We need a traditional kitchen dresser for people furnishing a country-style kitchen. It has an open plate rack above a serving counter, with drawers for cutlery and linen and cupboards for pots below. It stands against one wall, in line with ordinary worktops. Owners will load it fully, lean on it and let children pull at it, and they will take it along when they move house.

The kitchen is heated, and its humidity swings between about 45 and 65 % over the year. Nothing may split, jam or come loose because of that.

We expect to sell 40 a year, to order. It is a middle-priced product: buyers look at the joints and the finish, but they compare prices.

The maker is a small furniture workshop with the usual saws, planers, sanders, lathe, presses, CNC router and finishing room. Its suppliers cover solid timber, sheet materials, veneer, glass, stone, metalwork and cabinet hardware.

| Need | Target or limit |
|---|---|
| Wall space, width by height | at most 2,400 by 2,400 mm |
| Reach into the room, handles included | at most 650 mm |
| Way in | doorway 750 mm wide, 1,950 mm high |
| Total mass | at most 170 kg |
| Counter height | 900 mm, to match worktops |
| Clear counter in front of the rack | at least 350 mm deep |
| Plates on show | at least 20: 270 mm plates on two levels, 240 mm on any other |
| Pots | up to 230 mm high |
| Plate load | 25 kg a level, sagging at most 3 mm |
| Counter load | 60 kg |
| Cupboard load | 70 kg in all |
| Drawer with 5 kg in it | opens 300 mm with at most 40 N |
| Door | opens at least 90°; takes 150 N downward at its handle |
| Forward pull at the top row of plates, installed | 300 N |

---

**Getting it through the door**

The doorway settles the layout first. A dresser about 2,170 mm high and 580 mm deep, carried upright, does not pass under 1,950 mm. So I split it at the counter. The base is 900 high and 579 deep over its pulls, the rack is 1,270 high and 245 deep, and both pass upright. The rack drops loosely over two dowels glued in the counter and is held by four pocket screws, so the owner can take it off again.

The mass limit settles the timber. In pine I estimate 147 kg. Oak is about 1.4 times as dense and would bring it to about 200 kg, over the 170 allowed. Pine also suits the price.

**Wide boards that move**

Between 8 and 12 % moisture, pine moves about 1.1 % across the grain. Ends, floor, cupboard shelf and counter are each three boards glued edge to edge, with the grain running so that all of them swell from front to back together. What crosses that grain must be free at one end. The 429 mm of end panel between the drawer rails shrinks 4.7 mm, so the drawer runners are glued in front and sit dry behind, with 6 mm of end play. The plinth and cornice returns are screwed on through a round hole in front and a slot behind.

The back of the base is one 9 mm plywood sheet with 30 screws. It keeps the carcase square when someone shoves the counter sideways.

**Three bays**

The face frame leaves 1,940 mm between its stiles. Two bays would give doors about 940 wide. With 150 N at the knob and hinges 324 apart, such a door pulls its upper hinge with about 420 N. Three bays give doors 607 wide and 150 × 583 / 324 = 270 N. Four bays would also work, but mean a third more drawers and doors to make. I take three drawers over three doors.

The drawer dividers stand within 3 mm of the door posts' centrelines, so counter load runs almost straight down. If all 600 N stands in the middle of one 624 mm drawer opening, the top rail and the mounting rail glued behind it (together 112 by 36) bend 600 × 624³ / (48 × 10,000 × 435,000) = 0.7 mm. The gap over the drawer front is 1.5 mm.

The floor carries 400 N. Spanning 2,036 mm on its own it would sag 9 to 10 mm. Two bearers under it, in line with the posts, cut the longest span to 686 mm and the sag to about 0.1 mm. The cupboard shelf carries 300 N and is dowelled to the posts in front and screwed through the back.

**Plates on a two-metre shelf**

The rack shelves are 26 thick and 138 deep in front of the back boards. Held only at the ends, one would sag 5 × 250 × 2,036³ / (384 × 10,000 × 202,000) = 14 mm. Meeting 3 mm by thickness alone would take about 43 mm of pine, or 50 with creep, three times over. Instead the back works. Fifteen tongued boards stand on the counter and are nailed to the rear edge of every shelf, at 17 N a board. What remains is twist, because the plates stand 73 mm in front of that edge. I estimate 1.5 mm at the front edge. Creep under standing plates, a factor of about 1.6 indoors, makes it 2.4 mm, with the counter's rear edge taken as rigid.

The shelves sit at a 315 pitch, which leaves 289 mm clear over the lower two. A 270 plate leaning from its groove stands about 256 high. Over the top shelf there are 258 mm, enough for a 240 plate at 225. The cornice hangs 50 mm lower in front, so those plates go in tilted. The clear length of 2,036 mm holds seven plates on each lower shelf and eight on top.

The rack sides are 145 deep at the foot and step out to 210 under the cornice. That keeps the counter clear where people work.

**Tipping**

The weight, about 1,440 N acting some 0.33 m behind the plinth's front edge, balances only about 260 N at the top shelf. The 300 N pull therefore needs the wall. Two steel angle brackets sit on the top board behind the cornice. Taking the rack's feet as plain hinges, each bracket carries 300 × 932 / 1,256 / 2 = 110 N. A skirting board holds the back off the wall, so the order form asks for its thickness. Two pine packers as thick, drilled for the wall screws, come in the box, and the screws are longer by as much. Neither packers nor wall screws are in the model yet; both must be added before release. A 20 mm skirting brings the reach to 599 mm, still under 650.

Before the wall screws are in, someone may push the rack backward with 200 N at the top shelf. That is 186 Nm against about 25 Nm of rack weight, or 161 / 2 / 0.12 = 670 N on each front pocket screw. I estimate that its 25 mm of thread holds about 1,200 N.

**Drawers without slides**

Metal slides run more lightly, but behind this face frame they would have to be packed 48 mm off the end panels. For 5 kg, wood on wood is enough. The sides run on pine runners between guides, under kickers that keep the drawer level when it is out. Fully open, at 335 mm, only 133 mm of the sides is still between the guides. With the 1.5 mm of play that the front has in its opening, the front could swing 8 mm to either side. So the guides are 2 mm wider than the dividers and leave 0.5 mm a side, which cuts the swing to about 3 mm. The sides are as high as the front and leave 1.5 mm under the kickers. Drawer and load weigh about 9 kg. At 300 mm open the rear presses up with 88 × 68 / 190 = 31 N, so the rubbing faces carry about 150 N in all. Waxed, at a friction of 0.15, that is 23 N. Bare, at 0.3, it is 45 N, too much. So the sides, and whatever they rub on behind the face frame, get paraffin wax. The middle rail in front has its wax oil. With the drawer out, 119 N of the 150 bears on that rail; if it rubbed like bare wood, the pull would be about 40 N, the whole limit. So the top of the middle rail gets paraffin wax over its oil too, which by the sum above keeps the pull at 23 N.

The fronts have half-blind dovetails and the bottoms are 6 mm plywood.

With nothing to hold it, a drawer would pull right out, and a child could bring 9 kg down on its feet. So a pine block, 80 by 82 and 22 thick, hangs under each drawer's back and meets the rear edge of the front drawer rail at 335 mm, past the 300 asked for. It overlaps the rail by 10 mm, of which the play over the drawer, 1.5 mm when fitted and 3.3 when dry, leaves at least 6.7. A steady pull of 300 N pries at its two 4 × 60 screws with 300 × 17 / 8 = 640 N together, and I estimate that each holds about 1,200 N. The block is screwed on from the cupboard once the drawer is in.

**Doors that hold their corners**

With 150 N at the knob, each rail takes about 75 N, or 21 Nm at each corner. Stub tenons as long as the 10 mm panel groove would put 6 to 7 MPa on the glue, and about 3 is sensible. I run the tenons right through the 51 mm stiles, which brings it to 0.7 MPa.

The panels are tongued and beaded planks set dry in the grooves. One glued panel 505 wide would move 5 to 6 mm as a piece; separate planks spread that over their joints. The same matchboard section makes the rack's back.

**Making forty a year**

Forty a year pays for programs and simple jigs, not for special tooling. The CNC router cuts housings, mortises, tenons, dovetails and the rack's outline from planed pine. Mortises therefore have round corners and run past their tenons, and the coves in the rack sides are 25 mm in radius so that the cutter fits. Guides, closing stops and strips are only crosscut; bearers and outward stops are crosscut and drilled. The cornice is mitred and then routed, with a flat back and no undercuts. The knobs are turned in walnut.

Brass cup pulls and turn-button catches, steel butt hinges and brackets, dowels, screws and nails are bought.

**Putting it together**

Glue the five wide panels, and screw the bearers to the floor. Glue up the two drawer-level frames. Join floor, shelf and frames between the ends, then add the face frame, plinth and returns. Screw the counter on from below and close the back. Build the drawers, and glue the doors round their planks. Assemble the rack on its own, with its back boards last.

Sand and apply tinted wax oil after gluing; only the loose boards and planks are oiled beforehand, so that shrinkage shows no bare wood. Then fit the hardware and rub paraffin wax on the running faces and the top of the middle rail. Slide the drawers in, screw on their outward stops from the cupboard, hang the doors, lower the rack, screw it down and fix it to the wall.

**Check against the brief**

- Wall space: met, 2,150 by 2,170 mm of 2,400 by 2,400.
- Reach into the room: met, 579 mm over the pulls, of 650.
- Doorway: met in two parts, 579 and 245 mm deep for 750, 900 and 1,270 high for 1,950.
- Mass: 147 kg estimated, to be weighed.
- Counter height: met, 900 mm.
- Clear counter: met, 415 mm in front of the lowest shelf, for 350 asked; the rack stands out further only from about 890 mm above the counter.
- Plates: met, 22 for 20 asked. The top shelf does not take 270 mm plates in practice.
- Pots: met, 260 mm clear below the shelf and 254 above, for pots of 230.
- Plate sag: about 2.4 mm by sum with creep, against 3. What the counter's rear edge adds must be worked out, and the whole tested under a lasting load.
- Counter and cupboard loads: the front rail and the floor hold by sum; the counter's rear edge and the cupboard shelf are to be tested.
- Drawer force: to be tested; by sum 23 N while the faces and the top of the middle rail stay waxed, but about 40 N if that top comes to rub like bare wood. How long the wax lasts must be found before release, and the owner told when to renew it.
- Drawer opening: met, 335 mm to the outward stop. The stop must hold in a test, hard jerks included, before release.
- Door opening: met, 106° for 90° asked.
- Door load: met at the glued corners by sum; hinges to be tested.
- Forward pull: 110 N a bracket, to be tested on a real wall. The wall screws are not optional.
- Humidity: allowed for in the wide panels and the doors, to be tested over a year. From 8 to 12 % moisture a drawer's front and sides swell 1.7 to 1.8 mm, more than the 1.5 mm gap above them, so the drawers are fitted near 12 %, checked with a moisture meter.
- Price: not costed; the cost of one at 40 a year has to be worked out and compared with what such dressers sell for.

One weak spot stays open. A door forced past 106° levers on the plinth's upstand only 18 mm from its hinge pin: 50 N at the knob becomes about 1,600 N there, which dents the pine and strains the lower hinge. The doors need stays, or a stop much farther from the pin, before any are sold. The rest I accept. To take a drawer out, the owner has to unscrew its outward stop. The 6 mm of play behind the runners is a visible gap, but the ends need most of it. The cupboard shelf is fixed.

design.py (build123d, millimetres) builds the pieces and their assembly, and ends with product, the parts list, where each made piece names the folder of its shop programs. Its other words: bodies: what moves as one, the first standing still; joins: how the copies of a body hold; joints: a tree, each at 0 in the pose drawn; after: joints that move first; holds_by: the pair that keeps a setting, or hand, or load; stops: copies that meet at the end of a range; order: each copy with the way it comes from, and how far; show: about six seconds of the product at work; carries: the load of its use; yearly: how many are made in a year; spec: the ratings, loads, sizes and flows of such a product. Part 1 of 2:

FILE: design.py
"""Pine kitchen dresser: a plate rack over three drawers and three doors."""
from math import cos, radians, sin

from build123d import *


def span(centre, size):
    return centre - size / 2, centre + size / 2


def row(count, pitch):
    return [(k - (count - 1) / 2) * pitch for k in range(count)]


# Boards and joints
T = 22  # frame, doors, ends and rack sides
HOUSING, FIT = 6, 0.2  # depth of housings and play of glued joints
REBATE, PLY_REBATE, PLAY = 12, 15, 0.5  # for the rack's boards and the base's back, and the play of long parts in a rebate
CORNER = 3  # radius in routed corners
TENON_T, TENON_L, STUB_L, GLUE_ROOM = 8, 25, 11, 1
SHOULDER, HORN = 5, 13  # beside a tenon, and toward the end of a stile
MORTISE_Y, TENON_Y = span(T / 2, TENON_T), span(T / 2, TENON_T - FIT)
DOWEL_D, DOWEL_L, DOWEL_IN = 8, 30, 12  # DOWEL_IN goes into a post's face or a rack side's foot
SCREW, LONG_SCREW, SHORT_SCREW, HINGE_SCREW, EDGE_SCREW, SMALL_SCREW = (4, 40), (4, 60), (4, 20), (3.5, 30), (3, 30), (2.5, 16)
PILOT, CLEAR = {4.5: 3, 4: 2.8, 3.5: 2.5, 3: 2, 2.5: 1.8}, {4.5: 5, 4: 4.5, 3: 3.5, 2.5: 2.8}
SLOT = 8  # room for a screw where the wood moves

# Carcase
WIDTH, COUNTER_Z, COUNTER_T = 2080, 900, 30
DEPTH = 550
CASE_H, INNER = COUNTER_Z - COUNTER_T, WIDTH / 2 - T
HOUSED = span(0, 2 * (INNER + HOUSING))
OVERHANG, NOSE_R, COUNTER_R = 15, 12, 15
FLOOR_Z, CUPBOARD_Z = 78, 360  # undersides of floor and shelf
SEAM_Y, FLOOR_SCREW_Y = span(DEPTH / 2, 180), [DEPTH / 2 + y for y in row(3, 175)]  # three boards to a panel, a screw to a board
PLY_T, BACK_Z, RAIL_SCREW_X = 9, 60, row(5, 440)  # plywood back
BACK_Y, EDGE_SCREW_Z = DEPTH - PLY_T, [450 + z for z in row(5, 150)]
BEARER_W, BEARER_L, FLOOR_SCREW = 44, 480, (4, 50)

# Face frame and plinth
STILE_W, RAIL_H, DIVIDER_W, POST_W, POST_LAP, POST_BEVEL = 70, 36, 34, 52, 12, 6
PLINTH_H, MID_Z, TOP_Z = 100, 636, CASE_H - RAIL_H
OPEN_W, DRAWER_Z = WIDTH - 2 * STILE_W, MID_Z + RAIL_H
DRAWER_PITCH, DOOR_PITCH = (OPEN_W + DIVIDER_W) / 3, (OPEN_W + POST_W) / 3
DIVIDER_X, POST_X = row(2, DRAWER_PITCH), row(2, DOOR_PITCH)
DIVIDER_H, POST_H = TOP_Z - DRAWER_Z, MID_Z + POST_LAP - PLINTH_H
BOTTOM_TENON, MID_TENON, TOP_TENON = (HORN, PLINTH_H - HORN), (SHOULDER, RAIL_H - SHOULDER), (SHOULDER, RAIL_H - HORN)
STILE_MORTISES = [(z + lo, z + hi) for z, (lo, hi) in ((0, BOTTOM_TENON), (MID_Z, MID_TENON), (TOP_Z, TOP_TENON))]
UPSTAND_H, PLINTH_BEVEL, RETURN_T, RETURN_REBATE = 155, 8, 32, 7
PLINTH_NAILS = [(x, 128) for x in (*row(2, WIDTH - STILE_W), *POST_X)]
RETURN_SCREW_Y, RETURN_SCREW_Z = (80, 490), 130  # reached from inside the cupboard

# Frames under and over the drawers
CROSS_W, MOUNT_W, RUNNER_W, RUNNER_TENON_T, RUNNER_TENON_L = 45, 90, 74, 12, 20
END_PLAY = 6  # the ends shrink 5 between the rails as they dry from 12 to 8 %
RUNNER_X, (RUNNER_L, KICKER_L) = row(4, DRAWER_PITCH), [BACK_Y - T - 2 * w - END_PLAY for w in (CROSS_W, MOUNT_W)]
MOUNT_SCREW = 75  # from the mounting rail's outer edge: a driver passes the narrower drawer rail below
COUNTER_SCREWS = [(x, y) for y in (T + MOUNT_SCREW, BACK_Y - MOUNT_SCREW) for x in RAIL_SCREW_X]
GUIDE_W, GUIDE_H = DIVIDER_W + 2, 16  # closer to the drawer's sides than the dividers are to its front
STOP_W, STOP_H, STOP_X = 40, 10, row(2, 400)
END_HOUSINGS = [(FLOOR_Z, T), (CUPBOARD_Z, T), (MID_Z, RAIL_H), (TOP_Z, RAIL_H)]
BACK_SCREWS = [(x, z + h / 2) for z, h in END_HOUSINGS for x in RAIL_SCREW_X]
EDGE_SCREWS = [(x, z) for x in row(2, 2 * INNER + PLY_REBATE) for z in EDGE_SCREW_Z]

# Drawers
DRAWER_GAP, DRAWER_X = 1.5, row(3, DRAWER_PITCH)
DRAWER_W, DRAWER_H = DRAWER_PITCH - DIVIDER_W - 2 * DRAWER_GAP, DIVIDER_H - 2 * DRAWER_GAP
DRAWER_L, SIDE_T, DRAWER_BACK_Y = 490, 16, 460
BOTTOM_T, BOTTOM_Z, BOTTOM_SCREW_X = 6, 12, row(3, 200)
TAIL_W, TAIL_L, TAIL_T, TAIL_ANGLE, TAIL_Z = 16, 12, 10, 14, [16 + 32 * k for k in range(5)]
BOX_W = DRAWER_W - 2 * SIDE_T + 2 * HOUSING
DRAWER_OUT, OUT_STOP_W, OUT_STOP_L = 335, 80, 82  # a block under the drawer's back meets the front drawer rail
OUT_STOP_Y, OUT_SCREWS = T + CROSS_W + DRAWER_OUT, [(x, DRAWER_BACK_Y + SIDE_T / 2) for x in row(2, 50)]

# Reeded brass cup pull 92, as sold
PULL_Z, FLANGE, CUP, LIP, LIP_H = 57, (46, 38), (36, 28), 1, 3  # half-width and height of flange and cup
FLANGE_T, CUP_WALL = 2.5, 2
RIM_W, RIM_H, FLUTE_X, FLUTE_R, FLUTE_H, FLUTE_ARC = 1.5, 0.6, row(11, 5.5), 2, 0.7, (15, 75)
PULL_SCREWS = [(-41, 5), (41, 5), (0, 33)]

# Doors
DOOR_GAP, DOOR_X = 2.5, row(3, DOOR_PITCH)
DOOR_W, DOOR_H, DOOR_Z = DOOR_PITCH - POST_W - 2 * DOOR_GAP, MID_Z - PLINTH_H - 2 * DOOR_GAP, PLINTH_H + DOOR_GAP
DOOR_STILE_W, DOOR_TOP_H, DOOR_BOTTOM_H = 51, 52, 40
GROOVE, TOP_GROOVE, PANEL_ROOM = 10, 16, 1
PANEL_W, PANEL_H = DOOR_W - 2 * DOOR_STILE_W, DOOR_H - DOOR_TOP_H - DOOR_BOTTOM_H
DOOR_SLOTS = [(0, DOOR_BOTTOM_H - GROOVE), (DOOR_H - DOOR_TOP_H + TOP_GROOVE, DOOR_H)]  # open mortises, right through the stile
HINGE_HAND, DOOR_SWING = (-1, 1, 1), 106.5  # the side on which each door hangs, and where it meets the plinth's upstand
DOOR_STOP, DOOR_ROOM = 16, 3  # the shelf stops a door at its latch edge, and stands back from the rest of it
RELIEFS = [span(x + hand * DOOR_STOP, DOOR_PITCH - POST_W) for x, hand in zip(DOOR_X, HINGE_HAND)]
KNOB_Z, KNOB_D, KNOB_DIMPLE = 404, 26, 4
KNOB_L, KNOB_FOOT, KNOB_NECK = 25, 17, 12

# Loose-pin butt hinge 63 x 45 with round corners, as sold
HINGE_L, HINGE_W, LEAF_T, KNUCKLE_D, PIN_D, KNUCKLES = 63, 45, 2, 8, 4, 5
HINGE_Y = -KNUCKLE_D / 2
LEAF_HOLE, LEAF_HOLE_Y, LEAF_HOLE_Z = 4.2, T / 2 - HINGE_Y, row(3, 23)
HINGE_Z = span(DOOR_Z + DOOR_H / 2, 324)
HINGE_X = [x + hand * (DOOR_W + DOOR_GAP) / 2 for x, hand in zip(DOOR_X, HINGE_HAND)]
RECESS_Y, RECESS_L = (-T, HINGE_Y + HINGE_W / 2 + FIT), HINGE_L + 2 * FIT

# Brass turn button on a round plate with its striker, as sold: the pivot stands PIVOT inside the post's edge
CATCH_Z, CATCH_D, PIVOT = 451, 41, 5
CATCH_T, STRIKER_T, BUTTON_LEAD = 2.5, 2, 0.8  # the button clears the thinner striker, and its chamfer draws the door in
PLATE_SCREWS, STRIKER_SCREWS = [(-8, -12), (-8, 12)], [(15, -6.5), (15, 6.5)]
BUTTON_L, BUTTON_H, HUB_D, TIP_D, BUTTON_R, BUTTON_HOLE = 40, 6, 9, 6, 1.5, 4.1
RIVET_D, RIVET_HEAD, RIVET_H = 4, 8, 2
CATCH_X = [x - hand * (DOOR_W / 2 + DOOR_GAP + PIVOT) for x, hand in zip(DOOR_X, HINGE_HAND)]
BUTTON_SET = (0, 90, 0)

# Beaded matchboard 144 x 12, one stock moulding for the rack's back and the doors
BOARD_T, TONGUE_T, TONGUE_L = 12, 4, 9
BOARD_GAP, BEAD_W, BEAD_R, QUIRK_W, QUIRK_H = 1.5, 7, 3, 2, 3.5
BOARD_PITCH, BOARDS, NARROW_PLANK = 144, 13, 102
BOARD_X = [x - BOARD_PITCH / 2 + 5 for x in row(BOARDS, BOARD_PITCH)]  # grooved edges; the beads lie evenly about the middle
BOARD_EDGE = INNER + REBATE - 2
LEFT_BOARD, RIGHT_BOARD = BOARD_X[0] + BOARD_EDGE, BOARD_EDGE - BOARD_X[-1] - BOARD_PITCH
PLANKS_W, PLANK_L, PLANK_REBATE = PANEL_W + 2 * (GROOVE - PANEL_ROOM), PANEL_H + GROOVE + TOP_GROOVE - PANEL_ROOM, TOP_GROOVE
BEHIND = (TENON_T - FIT / 2, BOARD_T)  # what the planks' rebates take off
LAST_PLANK = PLANKS_W - NARROW_PLANK - 2 * BOARD_PITCH
PLANK_X = [0, NARROW_PLANK, NARROW_PLANK + BOARD_PITCH, PLANKS_W - LAST_PLANK]
PLANK_PIN_X = [(a + b - PLANKS_W) / 2 for a, b in zip(PLANK_X, [*PLANK_X[1:], PLANKS_W])]
PLANK_PIN_Z = DOOR_H - DOOR_TOP_H + 5  # one pin keeps each plank's gaps even
PANEL_HAND = (1, -1, 1)  # the middle door has its narrow plank on the right

# Rack: heights from the counter, depths from the back
RACK_H, SHELF_T, SHELF_Z = 1270, 26, [276 + 315 * k for k in range(3)]
RACK_D, SHELF_D, FOOT_D = 210, 150, 145
SHELF_R, SHELF_CORNER, COVE_R = 3, 5, 25
SCALLOPS = [(330, 115, 580, FOOT_D), (645, 130, 894, 175), (940, 165, 1124, RACK_D)]  # start, waist, nose, depth above it
TOP_BOARD_Z, RACK_DOWEL_D, RACK_DOWEL_HOLE = 1190, 78, 9  # the rack drops loosely over a dowel at each end
FOOT_SCREW, FOOT_SCREW_D, PAN_D, PAN_H = (4.5, 45), (35, 120), 9, 3  # two pocket screws hold each foot down
POCKET_D, POCKET_ANGLE, POCKET_SEAT = 9.5, 15, 20
POCKET_POINT, POCKET_RIM = 0.3 * PAN_D, 0.3 * (POCKET_D - PAN_D)  # the drill's cone, below and above the screw's head
POCKET_OUT = Vector(-sin(radians(POCKET_ANGLE)), 0, cos(radians(POCKET_ANGLE)))
PLATE_GROOVE_D, PLATE_GROOVE_R, PLATE_GROOVE_H = 85, 5, 4
STRIP_L, STRIP_W, STRIP_H, STRIP_D = 1960, 12, 8, 135
BOARD_NAIL_Z = [z + SHELF_T / 2 for z in SHELF_Z] + [TOP_BOARD_Z + T / 2]
BOARD_FIX_X = [LEFT_BOARD / 2 - BOARD_EDGE, *[x + BOARD_PITCH / 2 for x in BOARD_X], BOARD_EDGE - RIGHT_BOARD / 2]
BOARD_NAILS = [(x + dx, z) for x, cover in zip(BOARD_FIX_X, [LEFT_BOARD, *[BOARD_PITCH] * BOARDS, RIGHT_BOARD])
               for z, count in zip(BOARD_NAIL_Z, (2, 1, 1, 2)) for dx in row(count, cover / 2)]  # the pairs keep the rack square
CORNICE_H, FASCIAS, CORNICE_OUT = 130, (14, 18, 25), 35  # how far each band stands out
CORNICE_STEPS, CORNICE_FOOT, CORNICE_BEAD, CORNICE_COVE = (13, 42, 75, 86, 118), 8, 4, 5
CORNICE_NAILS = list(zip(FASCIAS, (24, 55, 96)))
CORNICE_SCREW_D, CORNICE_SCREW_Z = (170, 45), 100
CORNICE_Z = RACK_H - CORNICE_H

# Steel angle bracket 55 x 55 x 35, as sold: behind the cornice, for a 5 mm wall screw against tipping
BRACKET_L, BRACKET_W, BRACKET_T, BRACKET_SCREWS = 55, 35, 2.5, [(-9, -22), (9, -44)]
BRACKET_X, BRACKET_Z, WALL_HOLE, WALL_HOLE_Z = row(2, 1960), TOP_BOARD_Z + T, 6, 44

X, Y, Z = Vector(1, 0, 0), Vector(0, 1, 0), Vector(0, 0, 1)


# Features
def block(x, y, z, mode=Mode.ADD):
    with Locations((min(x), min(y), min(z))):
        Box(*[max(r) - min(r) for r in (x, y, z)], align=Align.MIN, mode=mode)


def cut(x, y, z):
    block(x, y, z, Mode.SUBTRACT)


def recess(x, y, z, axis, radius=CORNER):
    """A cut that keeps the cutter's radius in its corners."""
    with BuildPart() as room:
        block(x, y, z)
        fillet(room.edges().filter_by(axis), radius)
    add(room.part, mode=Mode.SUBTRACT)


def longer(tenon):
    """A mortise runs past its tenon by the cutter's radius."""
    return tenon[0] - CORNER - FIT, tenon[1] + CORNER + FIT


def holes(points, out, d, depth):
    with Locations(*[Plane(p, z_dir=out) for p in points]):
        Cylinder(d / 2, depth, align=(Align.CENTER, Align.CENTER, Align.MAX), mode=Mode.SUBTRACT)


def pilots(points, out, screw, through):
    holes(points, out, PILOT[screw[0]], screw[1] - through + 1)


def countersunk(points, out, screw, depth):
    with Locations(*[Plane(p, z_dir=out) for p in points]):
        CounterSinkHole(CLEAR[screw[0]] / 2, screw[0], depth, counter_sink_angle=90)


def screw_slots(points, out, depth):
    """Countersunk slots along y, in which a screw follows the wood's movement."""
    d = SCREW[0]
    for p in points:
        with BuildSketch(Plane(p, x_dir=Y, z_dir=out)) as mouth:
            SlotCenterToCenter(SLOT, 2 * d)
        extrude(mouth.sketch, d - CLEAR[d] / 2, dir=-out, taper=45, mode=Mode.SUBTRACT)
        with BuildSketch(Plane(p, x_dir=Y, z_dir=out)) as slot:
            SlotCenterToCenter(SLOT, CLEAR[d])
        extrude(slot.sketch, -depth, mode=Mode.SUBTRACT)


def hinge_recesses(edge, out, base):
    """For butt hinges 63 x 45, in an edge that looks toward out; the piece begins at the height base."""
    floor = edge - out.X * LEAF_T
    for z in HINGE_Z:
        recess((edge, floor), RECESS_Y, span(z - base, RECESS_L), Axis.X)
        pilots([(floor, HINGE_Y + LEAF_HOLE_Y, z - base + dz) for dz in LEAF_HOLE_Z], out, HINGE_SCREW, LEAF_T)


def plain(x, y, z):
    with BuildPart() as piece:
        block(x, y, z)
    return piece.part


def turned(*points):
    with BuildPart() as piece:
        with BuildSketch(Plane.XZ):
            Polygon(*points, align=None)
        revolve()
    return piece.part


def left(piece):
    return mirror(piece, Plane.YZ)


def board(panel, k):
    """A panel's front, middle or rear board: they are planed and glued edge to edge."""
    with BuildPart() as piece:
        add(panel)
        block(span(0, 2 * WIDTH), (-DEPTH, *SEAM_Y, 2 * DEPTH)[k:k + 2], span(0, 4 * CASE_H), Mode.INTERSECT)
    return piece.part


# Carcase: ends, floor, shelf and counter swell from front to back together
def end_panel():
    with BuildPart() as end:
        block((0, T), (T - HOUSING, DEPTH), (0, CASE_H))
        for z, h in END_HOUSINGS:
            cut((0, HOUSING), (0, DEPTH), (z, z + h + FIT))
        cut((0, PLY_REBATE), (BACK_Y, DEPTH), (0, CASE_H))
        pilots([(PLY_REBATE / 2, BACK_Y, z) for z in EDGE_SCREW_Z], Y, EDGE_SCREW, PLY_T)
        countersunk([(T, y, FLOOR_Z + T / 2) for y in FLOOR_SCREW_Y], X, FLOOR_SCREW, T)
        countersunk([(0, RETURN_SCREW_Y[0], RETURN_SCREW_Z)], -X, SCREW, T)
        screw_slots([(0, RETURN_SCREW_Y[1], RETURN_SCREW_Z)], -X, T)
    return end.part


def make_end_front_right():
    return board(end_panel(), 0)


def make_end_front_left():
    return left(make_end_front_right())


def make_end_middle():
    return board(end_panel(), 1)


def make_end_rear_right():
    return board(end_panel(), 2)


def make_end_rear_left():
    return left(make_end_rear_right())


def housed_panel():
    block(HOUSED, (T, BACK_Y), (0, T))
    pilots([(x, BACK_Y, T / 2) for x in RAIL_SCREW_X], Y, SCREW, PLY_T)


def floor_panel():  # flush with the bottom rail; it swells both ways from the bearers' middle screws
    with BuildPart() as floor:
        housed_panel()
        for x, out in zip(HOUSED, (-X, X)):
            pilots([(x, y, T / 2) for y in FLOOR_SCREW_Y], out, FLOOR_SCREW, T - HOUSING)
        countersunk([(x, FLOOR_SCREW_Y[1], T) for x in POST_X], Z, LONG_SCREW, T)
        screw_slots([(x, y, T) for x in POST_X for y in FLOOR_SCREW_Y[::2]], Z, T)
    return floor.part


def make_floor_front():
    return board(floor_panel(), 0)


def make_floor_middle():
    return board(floor_panel(), 1)


def make_floor_rear():
    return board(floor_panel(), 2)


def shelf_panel():
    with BuildPart() as shelf:
        housed_panel()
        holes([(x, T, T / 2) for x in POST_X], -Y, DOWEL_D, DOWEL_L - DOWEL_IN + GLUE_ROOM)
        for x in RELIEFS:
            recess(x, (0, T + DOOR_ROOM), (0, T), Axis.Z, 2 * CORNER)
    return shelf.part


def make_cupboard_shelf_front():
    return board(shelf_panel(), 0)


def make_cupboard_shelf_middle():
    return board(shelf_panel(), 1)


def make_cupboard_shelf_rear():
    return board(shelf_panel(), 2)


def make_bearer():
    with BuildPart() as bearer:
        block(span(0, BEARER_W), span(DEPTH / 2, BEARER_L), (0, FLOOR_Z))
        pilots([(0, y, FLOOR_Z) for y in FLOOR_SCREW_Y], Z, LONG_SCREW, T)
    return bearer.part


def cross_rail(rear, top):
    """Mortised on its +y edge; a rear rail is turned round, and takes the back's screws."""
    width = MOUNT_W if top else CROSS_W
    with BuildPart() as rail:
        block(HOUSED, (0, width), (0, RAIL_H))
        for x in RUNNER_X:
            recess(longer(span(x, RUNNER_W)), span(width, 2 * (RUNNER_TENON_L + GLUE_ROOM)), span(RAIL_H / 2, RUNNER_TENON_T), Axis.Y)
        if rear:
            pilots([(x, 0, RAIL_H / 2) for x in RAIL_SCREW_X], -Y, SCREW, PLY_T)
        if top:
            countersunk([(x, MOUNT_SCREW, 0) for x in RAIL_SCREW_X], -Z, LONG_SCREW, RAIL_H)
    return rail.part


def make_front_drawer_rail():
    return cross_rail(rear=False, top=False)


def make_rear_drawer_rail():
    return cross_rail(rear=True, top=False)


def make_front_mounting_rail():
    return cross_rail(rear=False, top=True)


def make_rear_mounting_rail():
    return cross_rail(rear=True, top=True)


def runner(length):
    with BuildPart() as piece:
        block(span(0, RUNNER_W), (0, length), (0, RAIL_H))
        block(span(0, RUNNER_W), (-RUNNER_TENON_L, length + RUNNER_TENON_L), span(RAIL_H / 2, RUNNER_TENON_T - FIT))
    return piece.part


def make_runner():  # under the drawers
    return runner(RUNNER_L)


def make_kicker():  # over the drawers
    return runner(KICKER_L)


def make_guide():
    return plain(span(0, GUIDE_W), (0, CROSS_W + RUNNER_L), (0, GUIDE_H))


def make_drawer_stop():
    return plain(span(0, STOP_W), (0, T), (0, STOP_H))

def make_base_back():
    with BuildPart() as back:
        block(span(0, 2 * (INNER + PLY_REBATE - PLAY)), (0, PLY_T), (0, CASE_H - BACK_Z))
        countersunk([(x, PLY_T, z - BACK_Z) for x, z in BACK_SCREWS], Y, SCREW, PLY_T)
        countersunk([(x, PLY_T, z - BACK_Z) for x, z in EDGE_SCREWS], Y, EDGE_SCREW, PLY_T)
    return back.part


def counter_panel():
    with BuildPart() as top:
        block(span(0, WIDTH + 2 * OVERHANG), (-OVERHANG, DEPTH), (0, COUNTER_T))
        fillet(top.edges().filter_by(Axis.Z).group_by(Axis.Y)[0], COUNTER_R)
        fillet([e for e in top.edges().filter_by(Plane.XY) if e.center().Y < DEPTH - 1], NOSE_R)
        pilots([(*p, 0) for p in COUNTER_SCREWS], -Z, LONG_SCREW, RAIL_H)
        holes([(x, DEPTH - RACK_DOWEL_D, COUNTER_T) for x in row(2, WIDTH - T)], Z, DOWEL_D, DOWEL_L - DOWEL_IN + GLUE_ROOM)
        for seat, out in foot_screws():
            pilots([seat - Z * CASE_H], out, FOOT_SCREW, 0)
    return top.part


def make_counter_front():
    return board(counter_panel(), 0)


def make_counter_middle():
    return board(counter_panel(), 1)


def make_counter_rear():
    return board(counter_panel(), 2)


def foot_screws():
    """Where the heads of the rack's pocket screws bear, and the way they look."""
    slants = [(s, Vector(s * POCKET_OUT.X, 0, POCKET_OUT.Z)) for s in (-1, 1)]
    return [(Vector(s * (WIDTH - T) / 2, DEPTH - d, COUNTER_Z) + out * POCKET_SEAT, out) for s, out in slants for d in FOOT_SCREW_D]

# Face frame and plinth
def make_frame_stile_right():
    with BuildPart() as stile:
        block((0, STILE_W), (0, T), (0, CASE_H))
        cut((STILE_W - T - PLAY, STILE_W), (T - HOUSING, T), (0, CASE_H))
        for tenon in STILE_MORTISES:
            recess((0, TENON_L + GLUE_ROOM), MORTISE_Y, longer(tenon), Axis.X)
        hinge_recesses(0, -X, 0)
    return stile.part


def make_frame_stile_left():
    return left(make_frame_stile_right())


def tenoned_rail(length, height, tenon):
    block(span(0, length), (0, T), (0, height))
    block(span(0, length + 2 * TENON_L), TENON_Y, tenon)


def rail_mortises(places, width, z):
    for x in places:
        recess(longer(span(x, width - 2 * SHOULDER)), MORTISE_Y, z, Axis.Z)


def make_top_rail():
    with BuildPart() as rail:
        tenoned_rail(OPEN_W, RAIL_H, TOP_TENON)
        rail_mortises(DIVIDER_X, DIVIDER_W, (0, TENON_L + GLUE_ROOM))
    return rail.part


def make_middle_rail():
    with BuildPart() as rail:
        tenoned_rail(OPEN_W, RAIL_H, MID_TENON)
        for x in POST_X:
            cut(span(x, POST_W + FIT), (0, T), (0, POST_LAP))
        rail_mortises(POST_X, POST_W, (POST_LAP, POST_LAP + STUB_L + GLUE_ROOM))
        rail_mortises(DIVIDER_X, DIVIDER_W, (POST_LAP, RAIL_H))
    return rail.part


def make_bottom_rail():  # behind the plinth
    with BuildPart() as rail:
        tenoned_rail(OPEN_W, PLINTH_H, BOTTOM_TENON)
        rail_mortises(POST_X, POST_W, (PLINTH_H - TENON_L - GLUE_ROOM, PLINTH_H))
    return rail.part


def make_divider():
    with BuildPart() as divider:
        block(span(0, DIVIDER_W), (0, T), (0, DIVIDER_H))
        block(span(0, DIVIDER_W - 2 * SHOULDER), TENON_Y, (-STUB_L, DIVIDER_H + TENON_L))
    return divider.part


def post(catch_sides):
    block(span(0, POST_W), (0, T), (0, POST_H))
    chamfer(edges().filter_by(Axis.Z).group_by(Axis.Y)[0], POST_BEVEL)
    block(span(0, POST_W - 2 * SHOULDER), TENON_Y, (-TENON_L, POST_H + STUB_L))
    holes([(0, T, CUPBOARD_Z + T / 2 - PLINTH_H)], Y, DOWEL_D, DOWEL_IN + GLUE_ROOM)
    pilots([(side * (POST_W / 2 - PIVOT + x), 0, CATCH_Z - PLINTH_H + z) for side in catch_sides for x, z in PLATE_SCREWS], -Y, SMALL_SCREW, CATCH_T)


def make_post_left():
    with BuildPart() as piece:
        post((-1, 1))
    return piece.part


def make_post_right():
    with BuildPart() as piece:
        post((1,))
        hinge_recesses(-POST_W / 2, -X, PLINTH_H)
    return piece.part


def make_plinth():
    with BuildPart() as plinth:
        block(span(0, WIDTH + 2 * RETURN_REBATE), (-T, 0), (0, UPSTAND_H))
        chamfer(plinth.edges().filter_by(Axis.X).group_by(Axis.Z)[-1].sort_by(Axis.Y)[0], PLINTH_BEVEL)
        for x in DOOR_X:
            recess(span(x, DOOR_PITCH - POST_W), (-T, 0), (PLINTH_H, 2 * UPSTAND_H), Axis.Y)
    return plinth.part


def make_plinth_return_right():
    with BuildPart() as piece:
        block((0, RETURN_T), (-T, DEPTH), (0, UPSTAND_H))
        top = piece.edges().group_by(Axis.Z)[-1]
        chamfer([top.sort_by(Axis.X)[-1], top.sort_by(Axis.Y)[0]], PLINTH_BEVEL)
        cut((0, RETURN_REBATE), (-T, 0), (0, UPSTAND_H))
        pilots([(0, y, RETURN_SCREW_Z) for y in RETURN_SCREW_Y], -X, SCREW, T)
    return piece.part


def make_plinth_return_left():
    return left(make_plinth_return_right())


# Drawers
def make_drawer_front():
    with BuildPart() as front:
        block(span(0, DRAWER_W), (0, T), (DRAWER_GAP, DRAWER_GAP + DRAWER_H))
        with BuildSketch(Plane((0, T - TAIL_L, 0), x_dir=-X, z_dir=Y)):
            with Locations([(x, z) for x in row(2, DRAWER_W) for z in TAIL_Z]):
                SlotCenterToCenter(2 * TAIL_T, TAIL_W)
        extrude(amount=TAIL_L, taper=TAIL_ANGLE, mode=Mode.SUBTRACT)  # half-blind dovetail sockets
        cut(span(0, DRAWER_W), (T - HOUSING, T), (BOTTOM_Z, BOTTOM_Z + BOTTOM_T + FIT))
        pilots([(x, 0, PULL_Z + z) for x, z in PULL_SCREWS], -Y, SMALL_SCREW, FLANGE_T)
    return front.part


def make_drawer_side_right():
    with BuildPart() as side:
        block((0, SIDE_T), (T, DRAWER_L), (0, DRAWER_GAP + DRAWER_H))
        with BuildSketch(Plane.YZ.offset(SIDE_T)):
            with Locations([(T - TAIL_L / 2, z) for z in TAIL_Z]):
                Trapezoid(TAIL_W - FIT, TAIL_L, 90 - TAIL_ANGLE, rotation=-90)
        extrude(amount=-TAIL_T)
        cut((0, HOUSING), (0, DRAWER_L), (BOTTOM_Z, BOTTOM_Z + BOTTOM_T + FIT))
        cut((0, HOUSING), (DRAWER_BACK_Y, DRAWER_BACK_Y + SIDE_T + FIT), (0, DRAWER_GAP + DRAWER_H))
    return side.part


def make_drawer_side_left():
    return left(make_drawer_side_right())


def make_drawer_back():
    with BuildPart() as back:
        block(span(0, BOX_W), (0, SIDE_T), (0, DRAWER_H - BOTTOM_Z - BOTTOM_T))
        pilots([(x, SIDE_T / 2, 0) for x in BOTTOM_SCREW_X], -Z, SMALL_SCREW, BOTTOM_T)
        pilots([(x, SIDE_T / 2, 0) for x, _ in OUT_SCREWS], -Z, LONG_SCREW, T + BOTTOM_T)
    return back.part


def make_drawer_bottom():
    with BuildPart() as bottom:
        block(span(0, BOX_W - 1), (T - HOUSING, DRAWER_BACK_Y + SIDE_T), (0, BOTTOM_T))
        countersunk([(x, DRAWER_BACK_Y + SIDE_T / 2, 0) for x in BOTTOM_SCREW_X], -Z, SMALL_SCREW, BOTTOM_T)
        holes([(x, y, 0) for x, y in OUT_SCREWS], -Z, CLEAR[LONG_SCREW[0]], BOTTOM_T)
    return bottom.part


def make_outward_stop():
    with BuildPart() as stop:
        block(span(0, OUT_STOP_W), (OUT_STOP_Y, OUT_STOP_Y + OUT_STOP_L), (0, T))
        countersunk([(x, y, 0) for x, y in OUT_SCREWS], -Z, LONG_SCREW, T)
    return stop.part


# Doors
def door_stile():
    block((0, DOOR_STILE_W), (0, T), (0, DOOR_H))
    cut((0, GROOVE), MORTISE_Y, (0, DOOR_H))
    for slot in DOOR_SLOTS:
        cut((0, DOOR_STILE_W), MORTISE_Y, slot)


def make_hinge_stile_right():
    with BuildPart() as stile:
        door_stile()
        hinge_recesses(DOOR_STILE_W, X, DOOR_Z)
    return stile.part


def make_hinge_stile_left():
    return left(make_hinge_stile_right())


def make_latch_stile_right():
    with BuildPart() as stile:
        door_stile()
        countersunk([(DOOR_STILE_W / 2, T, KNOB_Z - DOOR_Z)], Y, SCREW, T)
        pilots([(DOOR_STILE_W + DOOR_GAP + PIVOT - x, 0, CATCH_Z - DOOR_Z + z) for x, z in STRIKER_SCREWS], -Y, SMALL_SCREW, STRIKER_T)
    return stile.part


def make_latch_stile_left():
    return left(make_latch_stile_right())


def door_rail(height, groove):
    """With its grooved edge up; the top rail is turned over."""
    with BuildPart() as rail:
        block(span(0, PANEL_W), (0, T), (0, height))
        block(span(0, DOOR_W), TENON_Y, (0, height))
        cut(span(0, DOOR_W), MORTISE_Y, (height - groove, height))
    return rail.part


def make_door_top_rail():
    return door_rail(DOOR_TOP_H, TOP_GROOVE)


def make_door_bottom_rail():
    return door_rail(DOOR_BOTTOM_H, GROOVE)


def matchboard(cover, groove=True, tongue=True):
    """The section: face on y = 0, groove at x = 0, bead and tongue at the other edge."""
    width = cover - BOARD_GAP * tongue
    with BuildSketch() as section:
        Rectangle(width, BOARD_T, align=Align.MIN)
        if groove:
            with Locations((0, BOARD_T / 2)):
                Rectangle(2 * TONGUE_L, TONGUE_T, mode=Mode.SUBTRACT)
        if tongue:
            with Locations((width, BOARD_T / 2)):
                Rectangle(2 * TONGUE_L, TONGUE_T - FIT)
            with Locations((width - BEAD_W - QUIRK_W / 2, 0)):
                Rectangle(QUIRK_W, 2 * QUIRK_H, mode=Mode.SUBTRACT)
            fillet(section.vertices().group_by(Axis.Y)[0].sort_by(Axis.X)[-2:], BEAD_R)
    return section.sketch


def plank(cover, groove=True, tongue=True):
    """Rebated behind wherever it enters the door's frame."""
    with BuildPart() as piece:
        extrude(matchboard(cover, groove, tongue), PLANK_L, dir=Z)
        for z in (0, PLANK_L):
            cut((0, cover + TONGUE_L), BEHIND, span(z, 2 * PLANK_REBATE))
        for x in [0] * (not groove) + [cover] * (not tongue):
            cut(span(x, 2 * PLANK_REBATE), BEHIND, (0, PLANK_L))
    return piece.part


def make_narrow_plank():
    return plank(NARROW_PLANK, groove=False)


def make_door_plank():
    return plank(BOARD_PITCH)


def make_last_plank():
    return plank(LAST_PLANK, tongue=False)


def knob_outline():
    """From the foot's rim to the crown, as (radius, height)."""
    foot, neck, rim = KNOB_FOOT / 2, KNOB_NECK / 2, KNOB_D / 2
    with BuildLine() as line:
        Line((foot, 0), (foot, 3))
        ThreePointArc((foot, 3), (neck, 8), (foot, 13))
        Line((foot, 13), (rim - 2.5, 14))
        ThreePointArc((rim - 2.5, 14), (rim, 17.5), (rim - 2, 21))
        ThreePointArc((rim - 2, 21), (neck, KNOB_L - 1.1), (0, KNOB_L))
    return line.line


def make_knob():
    with BuildPart() as knob:
        with BuildSketch(Plane.XZ):
            with BuildLine():
                add(knob_outline())
                Polyline((0, KNOB_L), (0, 0), (KNOB_FOOT / 2, 0))
            make_face()
        revolve()
        with Locations((0, 0, KNOB_L)):
            Cone(0, KNOB_DIMPLE, KNOB_DIMPLE, mode=Mode.SUBTRACT)
        pilots([(0, 0, 0)], -Z, SCREW, T)
    return knob.part


# Rack
def rack_outline():
    """As (y, z), with the back edge on y = 0: three ogees, each under a cove."""
    with BuildSketch() as outline:
        with BuildLine():
            at = Line((0, 0), (-FOOT_D, 0)) @ 1
            for start, waist, nose, depth in SCALLOPS:
                low, high = Vector(at.X, start), Vector(-waist, nose - COVE_R)
                Line(at, low)
                TangentArc(low, (low + high) / 2, tangent=(0, 1))
                TangentArc(high, (low + high) / 2, tangent=(0, -1))
                cove = TangentArc(high, (-waist - COVE_R, nose), tangent=(0, 1))
                at = Line(cove @ 1, (-depth, nose)) @ 1
            Polyline(at, (-RACK_D, RACK_H), (0, RACK_H), (0, 0))
        make_face()
    return outline.sketch


def make_rack_side_right():
    with BuildPart() as side:
        extrude(Plane.YZ * rack_outline(), T, dir=X)
        for z in SHELF_Z:
            recess((0, HOUSING), (-SHELF_D - FIT, BOARD_T), (z, z + SHELF_T + FIT), Axis.X)
        cut((0, HOUSING), (-RACK_D, 0), (TOP_BOARD_Z, TOP_BOARD_Z + T + FIT))
        cut((0, REBATE), (-BOARD_T, 0), (0, RACK_H))
        holes([(T / 2, -RACK_DOWEL_D, 0)], -Z, RACK_DOWEL_HOLE, DOWEL_IN + GLUE_ROOM)
        seats = [Vector(T / 2, -d, 0) + POCKET_OUT * POCKET_SEAT for d in FOOT_SCREW_D]
        pocket = turned((0, -POCKET_POINT), (POCKET_D / 2, POCKET_RIM), (POCKET_D / 2, 3 * T), (0, 3 * T))
        add([on(seat, POCKET_OUT) * pocket for seat in seats], mode=Mode.SUBTRACT)
        holes(seats, POCKET_OUT, CLEAR[FOOT_SCREW[0]], 2 * POCKET_SEAT)
        countersunk([(0, -CORNICE_SCREW_D[0], CORNICE_Z + CORNICE_SCREW_Z)], -X, SCREW, T)
        screw_slots([(0, -CORNICE_SCREW_D[1], CORNICE_Z + CORNICE_SCREW_Z)], -X, T)
    return side.part


def make_rack_side_left():
    return left(make_rack_side_right())


def make_rack_shelf():
    with BuildPart() as shelf:
        block(HOUSED, (-SHELF_D, -BOARD_T), (0, SHELF_T))
        fillet(shelf.edges().filter_by(Axis.Z).group_by(Axis.Y)[0], SHELF_CORNER)
        fillet([e for e in shelf.edges().filter_by(Plane.XY) if e.center().Y < -BOARD_T - 1], SHELF_R)
        with BuildSketch(Plane.YZ):
            with Locations((-PLATE_GROOVE_D, SHELF_T - PLATE_GROOVE_H + PLATE_GROOVE_R)):
                Circle(PLATE_GROOVE_R)
        extrude(amount=WIDTH / 2, both=True, mode=Mode.SUBTRACT)
    return shelf.part


def make_plate_strip():
    return plain(span(0, STRIP_L), (0, STRIP_W), (0, STRIP_H))


def make_top_board():
    with BuildPart() as top:
        block(HOUSED, (-RACK_D, -BOARD_T), (0, T))
        pilots([(x + u, v - BOARD_T, T) for x in BRACKET_X for u, v in BRACKET_SCREWS], Z, SHORT_SCREW, BRACKET_T)
    return top.part


def make_back_board():
    return extrude(matchboard(BOARD_PITCH), RACK_H, dir=Z)


def outer_board(section, bracket_x):
    """The wall screw passes through it."""
    with BuildPart() as piece:
        extrude(section, RACK_H, dir=Z)
        holes([(bracket_x, BOARD_T, BRACKET_Z + WALL_HOLE_Z)], Y, WALL_HOLE, BOARD_T)
    return piece.part


def make_left_board():
    return outer_board(matchboard(LEFT_BOARD, groove=False), BRACKET_X[0] + BOARD_EDGE)


def make_right_board():
    return outer_board(matchboard(RIGHT_BOARD, tongue=False), BRACKET_X[1] - BOARD_EDGE + RIGHT_BOARD)


def cornice_section():
    """As (stand-out, height): bead, two fascias, cove, bead, fascia, cove and fillet."""
    (low, mid, high), (z1, z2, z3, z4, z5) = FASCIAS, CORNICE_STEPS
    r, cove, seat = CORNICE_BEAD, CORNICE_COVE, mid + CORNICE_COVE
    with BuildSketch() as section:
        with BuildLine():
            Polyline((high + cove, z5), (CORNICE_OUT, z5), (CORNICE_OUT, CORNICE_H), (0, CORNICE_H), (0, 0), (CORNICE_FOOT, 0))
            RadiusArc((CORNICE_FOOT, 0), (CORNICE_FOOT, 2 * r), -r)
            Polyline((CORNICE_FOOT, 2 * r), (CORNICE_FOOT, z1), (low, z1), (low, z2), (mid, z2), (mid, z3 - cove))
            TangentArc((mid, z3 - cove), (seat, z3), tangent=(0, 1))
            RadiusArc((seat, z3), (seat, z3 + 2 * r), -r)
            Polyline((seat, z3 + 2 * r), (seat, z4), (high, z4), (high, z5 - cove))
            TangentArc((high, z5 - cove), (high + cove, z5), tangent=(0, 1))
        make_face()
    return section.sketch


def make_cornice():
    with BuildPart() as cornice:
        extrude(Plane((0, 0, 0), x_dir=-Y, z_dir=-X) * cornice_section(), WIDTH / 2 + 2 * CORNICE_OUT, both=True)
        for s in (-1, 1):
            split(bisect_by=Plane((s * WIDTH / 2, 0, 0), z_dir=(-s, -1, 0)))
    return cornice.part


def make_cornice_return_right():
    with BuildPart() as cornice:
        extrude(Plane.XZ * cornice_section(), RACK_D + 2 * CORNICE_OUT, dir=-Y)
        split(bisect_by=Plane((0, -RACK_D, 0), z_dir=(1, 1, 0)))
        pilots([(0, -d, CORNICE_SCREW_Z) for d in CORNICE_SCREW_D], -X, SCREW, T)
    return cornice.part


def make_cornice_return_left():
    return left(make_cornice_return_right())


# Bought parts
def make_screw(d, length):
    with BuildPart() as screw:
        add(turned((0, 0), (0, -length), (0.1, -length), (d / 2, 1.2 * d - length), (d / 2, -d / 2), (d, 0)))
        for turn in (0, 90):
            Box(d, d / 5, d / 2, rotation=(0, 0, turn), mode=Mode.SUBTRACT)
    return screw.part


def make_foot_screw():
    r, length = FOOT_SCREW[0] / 2, FOOT_SCREW[1]
    with BuildPart() as screw:
        add(turned((0, PAN_H), (0, -length), (0.1, -length), (r, 2 * r - length), (r, 0), (PAN_D / 2, 0), (PAN_D / 2, PAN_H)))
        fillet(screw.edges().group_by(Axis.Z)[-1], PAN_H / 2)
        with Locations((0, 0, PAN_H)):
            Box(r, r, PAN_H, mode=Mode.SUBTRACT)
    return screw.part


def make_nail(d, length, head, top, rim, neck):
    return turned((0, top), (0, top - length), (d / 2, top - length + 1.6 * d), (d / 2, top - rim - neck), (head / 2, top - rim), (head / 2, top))

def make_dowel():
    with BuildPart() as dowel:
        Cylinder(DOWEL_D / 2, DOWEL_L)
        chamfer(dowel.edges().filter_by(GeomType.CIRCLE), 1)
    return dowel.part


def make_wall_bracket():
    with BuildPart() as bracket:
        block(span(0, BRACKET_W), (-BRACKET_L, 0), (0, BRACKET_L))
        fillet(bracket.edges().filter_by(Axis.X).group_by(Axis.Z)[0].sort_by(Axis.Y)[-1], 2 * BRACKET_T)
        recess(span(0, BRACKET_W), (-2 * BRACKET_L, -BRACKET_T), (BRACKET_T, 2 * BRACKET_L), Axis.X, BRACKET_T)
        countersunk([(*p, BRACKET_T) for p in BRACKET_SCREWS], Z, SHORT_SCREW, BRACKET_T)
        holes([(0, 0, WALL_HOLE_Z)], Y, WALL_HOLE, BRACKET_T)
    return bracket.part


def cup_dome(inset):
    with BuildPart() as dome:
        with BuildSketch():
            Ellipse(CUP[0] - inset, CUP[1] - inset)
            split(bisect_by=Plane.XZ)
        revolve(axis=-Axis.X, revolution_arc=180)
    return dome.part


def make_cup_pull():
    with BuildPart() as pull:
        with BuildSketch(Plane.XZ):
            Ellipse(*FLANGE)
        extrude(amount=FLANGE_T + RIM_H)
        with BuildSketch(Plane.XZ.offset(FLANGE_T)):
            Ellipse(FLANGE[0] - RIM_W, FLANGE[1] - RIM_W)
        extrude(amount=RIM_H, mode=Mode.SUBTRACT)
        add(cup_dome(0), rotation=(90, 0, 0))
        split(bisect_by=Plane.XY)
        with BuildSketch():
            Ellipse(CUP[0] + LIP, CUP[1] + LIP)
            split(bisect_by=Plane.XZ)
        extrude(amount=LIP_H)
        with BuildSketch(Plane.XY.rotated((-FLUTE_ARC[0], 0, 0))):
            with Locations([(x, FLUTE_H - FLUTE_R - CUP[1] * (1 - (x / CUP[0])**2) ** 0.5) for x in FLUTE_X]):
                Circle(FLUTE_R)
        revolve(axis=-Axis.X, revolution_arc=FLUTE_ARC[1] - FLUTE_ARC[0], mode=Mode.SUBTRACT)
        add(cup_dome(CUP_WALL), rotation=(90, 0, 0), mode=Mode.SUBTRACT)
        countersunk([(x, -FLANGE_T, z) for x, z in PULL_SCREWS], -Y, SMALL_SCREW, FLANGE_T)
    return pull.part


def catch_disc(x, thickness, screws):
    """A catch lies on z = 0 about its pivot, with the door toward +x."""
    Cylinder(CATCH_D / 2, thickness, align=(Align.CENTER, Align.CENTER, Align.MIN))
    block(x, span(0, 2 * CATCH_D), (0, thickness), Mode.INTERSECT)
    countersunk([(*p, thickness) for p in screws], Z, SMALL_SCREW, thickness)

def make_catch_plate():  # with its rivet; the friction spring lies inside the button's hub
    under = CATCH_T + BUTTON_H
    with BuildPart() as plate:
        catch_disc((-CATCH_D, PIVOT), CATCH_T, PLATE_SCREWS)
        add(turned((0, 0), (RIVET_D / 2, 0), (RIVET_D / 2, under), (RIVET_HEAD / 2, under), (RIVET_HEAD / 2, under + RIVET_H), (0, under + RIVET_H)))
        fillet(plate.edges().group_by(Axis.Z)[-1], BUTTON_R)
    return plate.part


def make_striker():
    with BuildPart() as striker:
        catch_disc((PIVOT + DOOR_GAP, CATCH_D), STRIKER_T, STRIKER_SCREWS)
    return striker.part


def make_turn_button():
    tip = (BUTTON_L - TIP_D) / 2
    lean = (HUB_D - TIP_D) / 2 / tip
    flank = Vector(lean, (1 - lean**2) ** 0.5)
    hub, end = flank * HUB_D / 2, flank * TIP_D / 2 + (tip, 0)
    with BuildPart() as button:
        with BuildSketch():
            with BuildLine():
                ThreePointArc((-hub.X, hub.Y), (0, HUB_D / 2), hub)
                Line(hub, end)
                Line((-hub.X, hub.Y), (-end.X, end.Y))
                mirror(about=Plane.XZ)
                for s in (-1, 1):
                    ThreePointArc((s * end.X, end.Y), (s * BUTTON_L / 2, 0), (s * end.X, -end.Y))
            make_face()
        extrude(amount=BUTTON_H)
        fillet(button.edges().group_by(Axis.Z)[-1], BUTTON_R)
        chamfer(button.edges().group_by(Axis.Z)[0], BUTTON_LEAD)
        holes([(0, 0, BUTTON_H)], Z, BUTTON_HOLE, BUTTON_H)
    return button.part


def make_hinge_leaf(side):
    """Shut, about its pin: the fixed leaf lies at -x, the moving leaf at +x."""
    r, pitch = KNUCKLE_D / 2, HINGE_L / KNUCKLES
    plate = (side * DOOR_GAP / 2, side * (DOOR_GAP / 2 + LEAF_T))
    with BuildPart() as leaf:
        block(plate, (r + 0.2, HINGE_W / 2), span(0, HINGE_L))
        fillet(leaf.edges().filter_by(Axis.X).group_by(Axis.Y)[-1], CORNER)
        for z in row(KNUCKLES, pitch)[side > 0::2]:
            wide = pitch - 0.2 * (side > 0)
            block(plate, (0, r + 0.2), span(z, wide))
            with Locations((0, 0, z)):
                Cylinder(r, wide)
        Cylinder(PIN_D / 2, HINGE_L, mode=Mode.SUBTRACT)
        with Locations(*[Plane((plate[0], LEAF_HOLE_Y, z), z_dir=-side * X) for z in LEAF_HOLE_Z]):
            CounterSinkHole(LEAF_HOLE / 2, HINGE_SCREW[0], LEAF_T, counter_sink_angle=90)
    return leaf.part


def make_hinge_pin():
    r, head, top = PIN_D / 2 - 0.03, KNUCKLE_D / 2 - 0.5, HINGE_L / 2
    return turned((0, -top), (r, -top), (r, top), (head, top), (head, top + 2), (r, top + 3), (0, top + 3))


def on(point, out):
    return Plane(point, z_dir=out).location


def each(places, piece):
    return [place * piece for place in places]


if __name__ == "__main__":
    screw, long_screw, small_screw, hinge_screw = [make_screw(*size) for size in (SCREW, LONG_SCREW, SMALL_SCREW, HINGE_SCREW)]
    flat_nail, lost_nail = make_nail(2, 40, 4.8, 0.9, 0.6, 0.3), make_nail(2, 40, 2.9, 0, 1, 1.2)
    panel_pin, dowel = make_nail(1, 15, 1.5, 0, 0.5, 0.6), make_dowel()
    rack, half_turn, sides = Pos(0, DEPTH, COUNTER_Z), Rot(0, 0, 180), (-1, 1)
    drawers, doors = [Pos(x, 0, DRAWER_Z) for x in DRAWER_X], [Pos(x, 0, DOOR_Z) for x in DOOR_X]
    panels = [door * Pos(0, MORTISE_Y[0], DOOR_BOTTOM_H - GROOVE + PLANK_L / 2) * Rot(0, 90 - 90 * hand, 0) * Pos(-PLANKS_W / 2, 0, -PLANK_L / 2)
              for door, hand in zip(doors, PANEL_HAND)]
    hinges = [Pos(x, HINGE_Y, z) * Rot(0, 90 + 90 * hand, 0) for x, hand in zip(HINGE_X, HINGE_HAND) for z in HINGE_Z]
    catches = [Plane((x, 0, CATCH_Z), x_dir=hand * X, z_dir=-Y).location for x, hand in zip(CATCH_X, HINGE_HAND)]
    knobs = [(x - hand * (DOOR_W - DOOR_STILE_W) / 2, 0, KNOB_Z) for x, hand in zip(DOOR_X, HINGE_HAND)]
    brackets = [rack * Pos(x, -BOARD_T, BRACKET_Z) for x in BRACKET_X]
    leaf_face, dowel_out = DOOR_GAP / 2, DOWEL_L / 2 - DOWEL_IN
    assembly = Compound(children=[
        Pos(-INNER, 0, 0) * make_end_front_left(),  # End front left-1
        Pos(INNER, 0, 0) * make_end_front_right(),  # End front right-1
        *each([Pos(-INNER, DEPTH, 0) * half_turn, Pos(INNER, 0, 0)], make_end_middle()),  # End middle
        Pos(-INNER, 0, 0) * make_end_rear_left(),  # End rear left-1
        Pos(INNER, 0, 0) * make_end_rear_right(),  # End rear right-1
        Pos(0, 0, FLOOR_Z) * make_floor_front(),  # Floor front-1
        Pos(0, 0, FLOOR_Z) * make_floor_middle(),  # Floor middle-1
        Pos(0, 0, FLOOR_Z) * make_floor_rear(),  # Floor rear-1
        Pos(0, 0, CUPBOARD_Z) * make_cupboard_shelf_front(),  # Cupboard shelf front-1
        Pos(0, 0, CUPBOARD_Z) * make_cupboard_shelf_middle(),  # Cupboard shelf middle-1
        Pos(0, 0, CUPBOARD_Z) * make_cupboard_shelf_rear(),  # Cupboard shelf rear-1
        *each([Pos(x, 0, 0) for x in POST_X], make_bearer()),  # Bearer
        Pos(0, T, MID_Z) * make_front_drawer_rail(),  # Front drawer rail-1
        Pos(0, BACK_Y, MID_Z) * half_turn * make_rear_drawer_rail(),  # Rear drawer rail-1
        Pos(0, T, TOP_Z) * make_front_mounting_rail(),  # Front mounting rail-1
        Pos(0, BACK_Y, TOP_Z) * half_turn * make_rear_mounting_rail(),  # Rear mounting rail-1
        *each([Pos(x, T + CROSS_W, MID_Z) for x in RUNNER_X], make_runner()),  # Runner
        *each([Pos(x, T + MOUNT_W, TOP_Z) for x in RUNNER_X], make_kicker()),  # Kicker
        *each([Pos(x, T, DRAWER_Z) for x in RUNNER_X], make_guide()),  # Guide
        *each([d * Pos(x, T, 0) for d in drawers for x in STOP_X], make_drawer_stop()),  # Drawer stop
        Pos(0, BACK_Y, BACK_Z) * make_base_back(),  # Base back-1
        Pos(0, 0, CASE_H) * make_counter_front(),  # Counter front-1
        Pos(0, 0, CASE_H) * make_counter_middle(),  # Counter middle-1
        Pos(0, 0, CASE_H) * make_counter_rear(),  # Counter rear-1
        Pos(-OPEN_W / 2, 0, 0) * make_frame_stile_left(),  # Frame stile left-1
        Pos(OPEN_W / 2, 0, 0) * make_frame_stile_right(),  # Frame stile right-1
        Pos(0, 0, TOP_Z) * make_top_rail(),  # Top rail-1
        Pos(0, 0, MID_Z) * make_middle_rail(),  # Middle rail-1
        Pos(0, 0, 0) * make_bottom_rail(),  # Bottom rail-1
        *each([Pos(x, 0, DRAWER_Z) for x in DIVIDER_X], make_divider()),  # Divider
        Pos(POST_X[0], 0, PLINTH_H) * make_post_left(),  # Post left-1
        Pos(POST_X[1], 0, PLINTH_H) * make_post_right(),  # Post right-1
        Pos(0, 0, 0) * make_plinth(),  # Plinth-1
        Pos(-WIDTH / 2, 0, 0) * make_plinth_return_left(),  # Plinth return left-1
        Pos(WIDTH / 2, 0, 0) * make_plinth_return_right(),  # Plinth return right-1
        *each(drawers, make_drawer_front()),  # Drawer front
        *each([d * Pos(SIDE_T - DRAWER_W / 2, 0, 0) for d in drawers], make_drawer_side_left()),  # Drawer side left
        *each([d * Pos(DRAWER_W / 2 - SIDE_T, 0, 0) for d in drawers], make_drawer_side_right()),  # Drawer side right
        *each([d * Pos(0, DRAWER_BACK_Y, BOTTOM_Z + BOTTOM_T) for d in drawers], make_drawer_back()),  # Drawer back
        *each([d * Pos(0, 0, BOTTOM_Z) for d in drawers], make_drawer_bottom()),  # Drawer bottom
        *each([d * Pos(0, 0, BOTTOM_Z - T) for d in drawers], make_outward_stop()),  # Outward stop
        *each([d * Pos(0, 0, PULL_Z) for d in drawers], make_cup_pull()),  # Cup pull
        doors[0] * Pos(-PANEL_W / 2, 0, 0) * make_hinge_stile_left(),  # Hinge stile left-1
        doors[0] * Pos(PANEL_W / 2, 0, 0) * make_latch_stile_right(),  # Latch stile right-1
        *each([d * Pos(PANEL_W / 2, 0, 0) for d in doors[1:]], make_hinge_stile_right()),  # Hinge stile right
        *each([d * Pos(-PANEL_W / 2, 0, 0) for d in doors[1:]], make_latch_stile_left()),  # Latch stile left
        *each([d * Pos(0, 0, DOOR_H) * Rot(0, 180, 0) for d in doors], make_door_top_rail()),  # Door top rail
        *each(doors, make_door_bottom_rail()),  # Door bottom rail
        *each(panels, make_narrow_plank()),  # Narrow plank
        *each([p * Pos(x, 0, 0) for p in panels for x in PLANK_X[1:3]], make_door_plank()),  # Door plank
        *each([p * Pos(PLANK_X[3], 0, 0) for p in panels], make_last_plank()),  # Last plank
        *each([on(p, -Y) for p in knobs], make_knob()),  # Knob
        *each(hinges, make_hinge_leaf(-1)),  # Hinge fixed leaf
        *each(hinges, make_hinge_leaf(1)),  # Hinge moving leaf
        *each([Pos(h.position) for h in hinges], make_hinge_pin()),  # Hinge pin
        *each(catches, make_catch_plate()),  # Catch plate
        *each(catches, make_striker()),  # Striker
        *each([c * Pos(0, 0, CATCH_T) * Rot(0, 0, turn) for c, turn in zip(catches, BUTTON_SET)], make_turn_button()),  # Turn button
        rack * Pos(-INNER, 0, 0) * make_rack_side_left(),  # Rack side left-1
        rack * Pos(INNER, 0, 0) * make_rack_side_right(),  # Rack side right-1
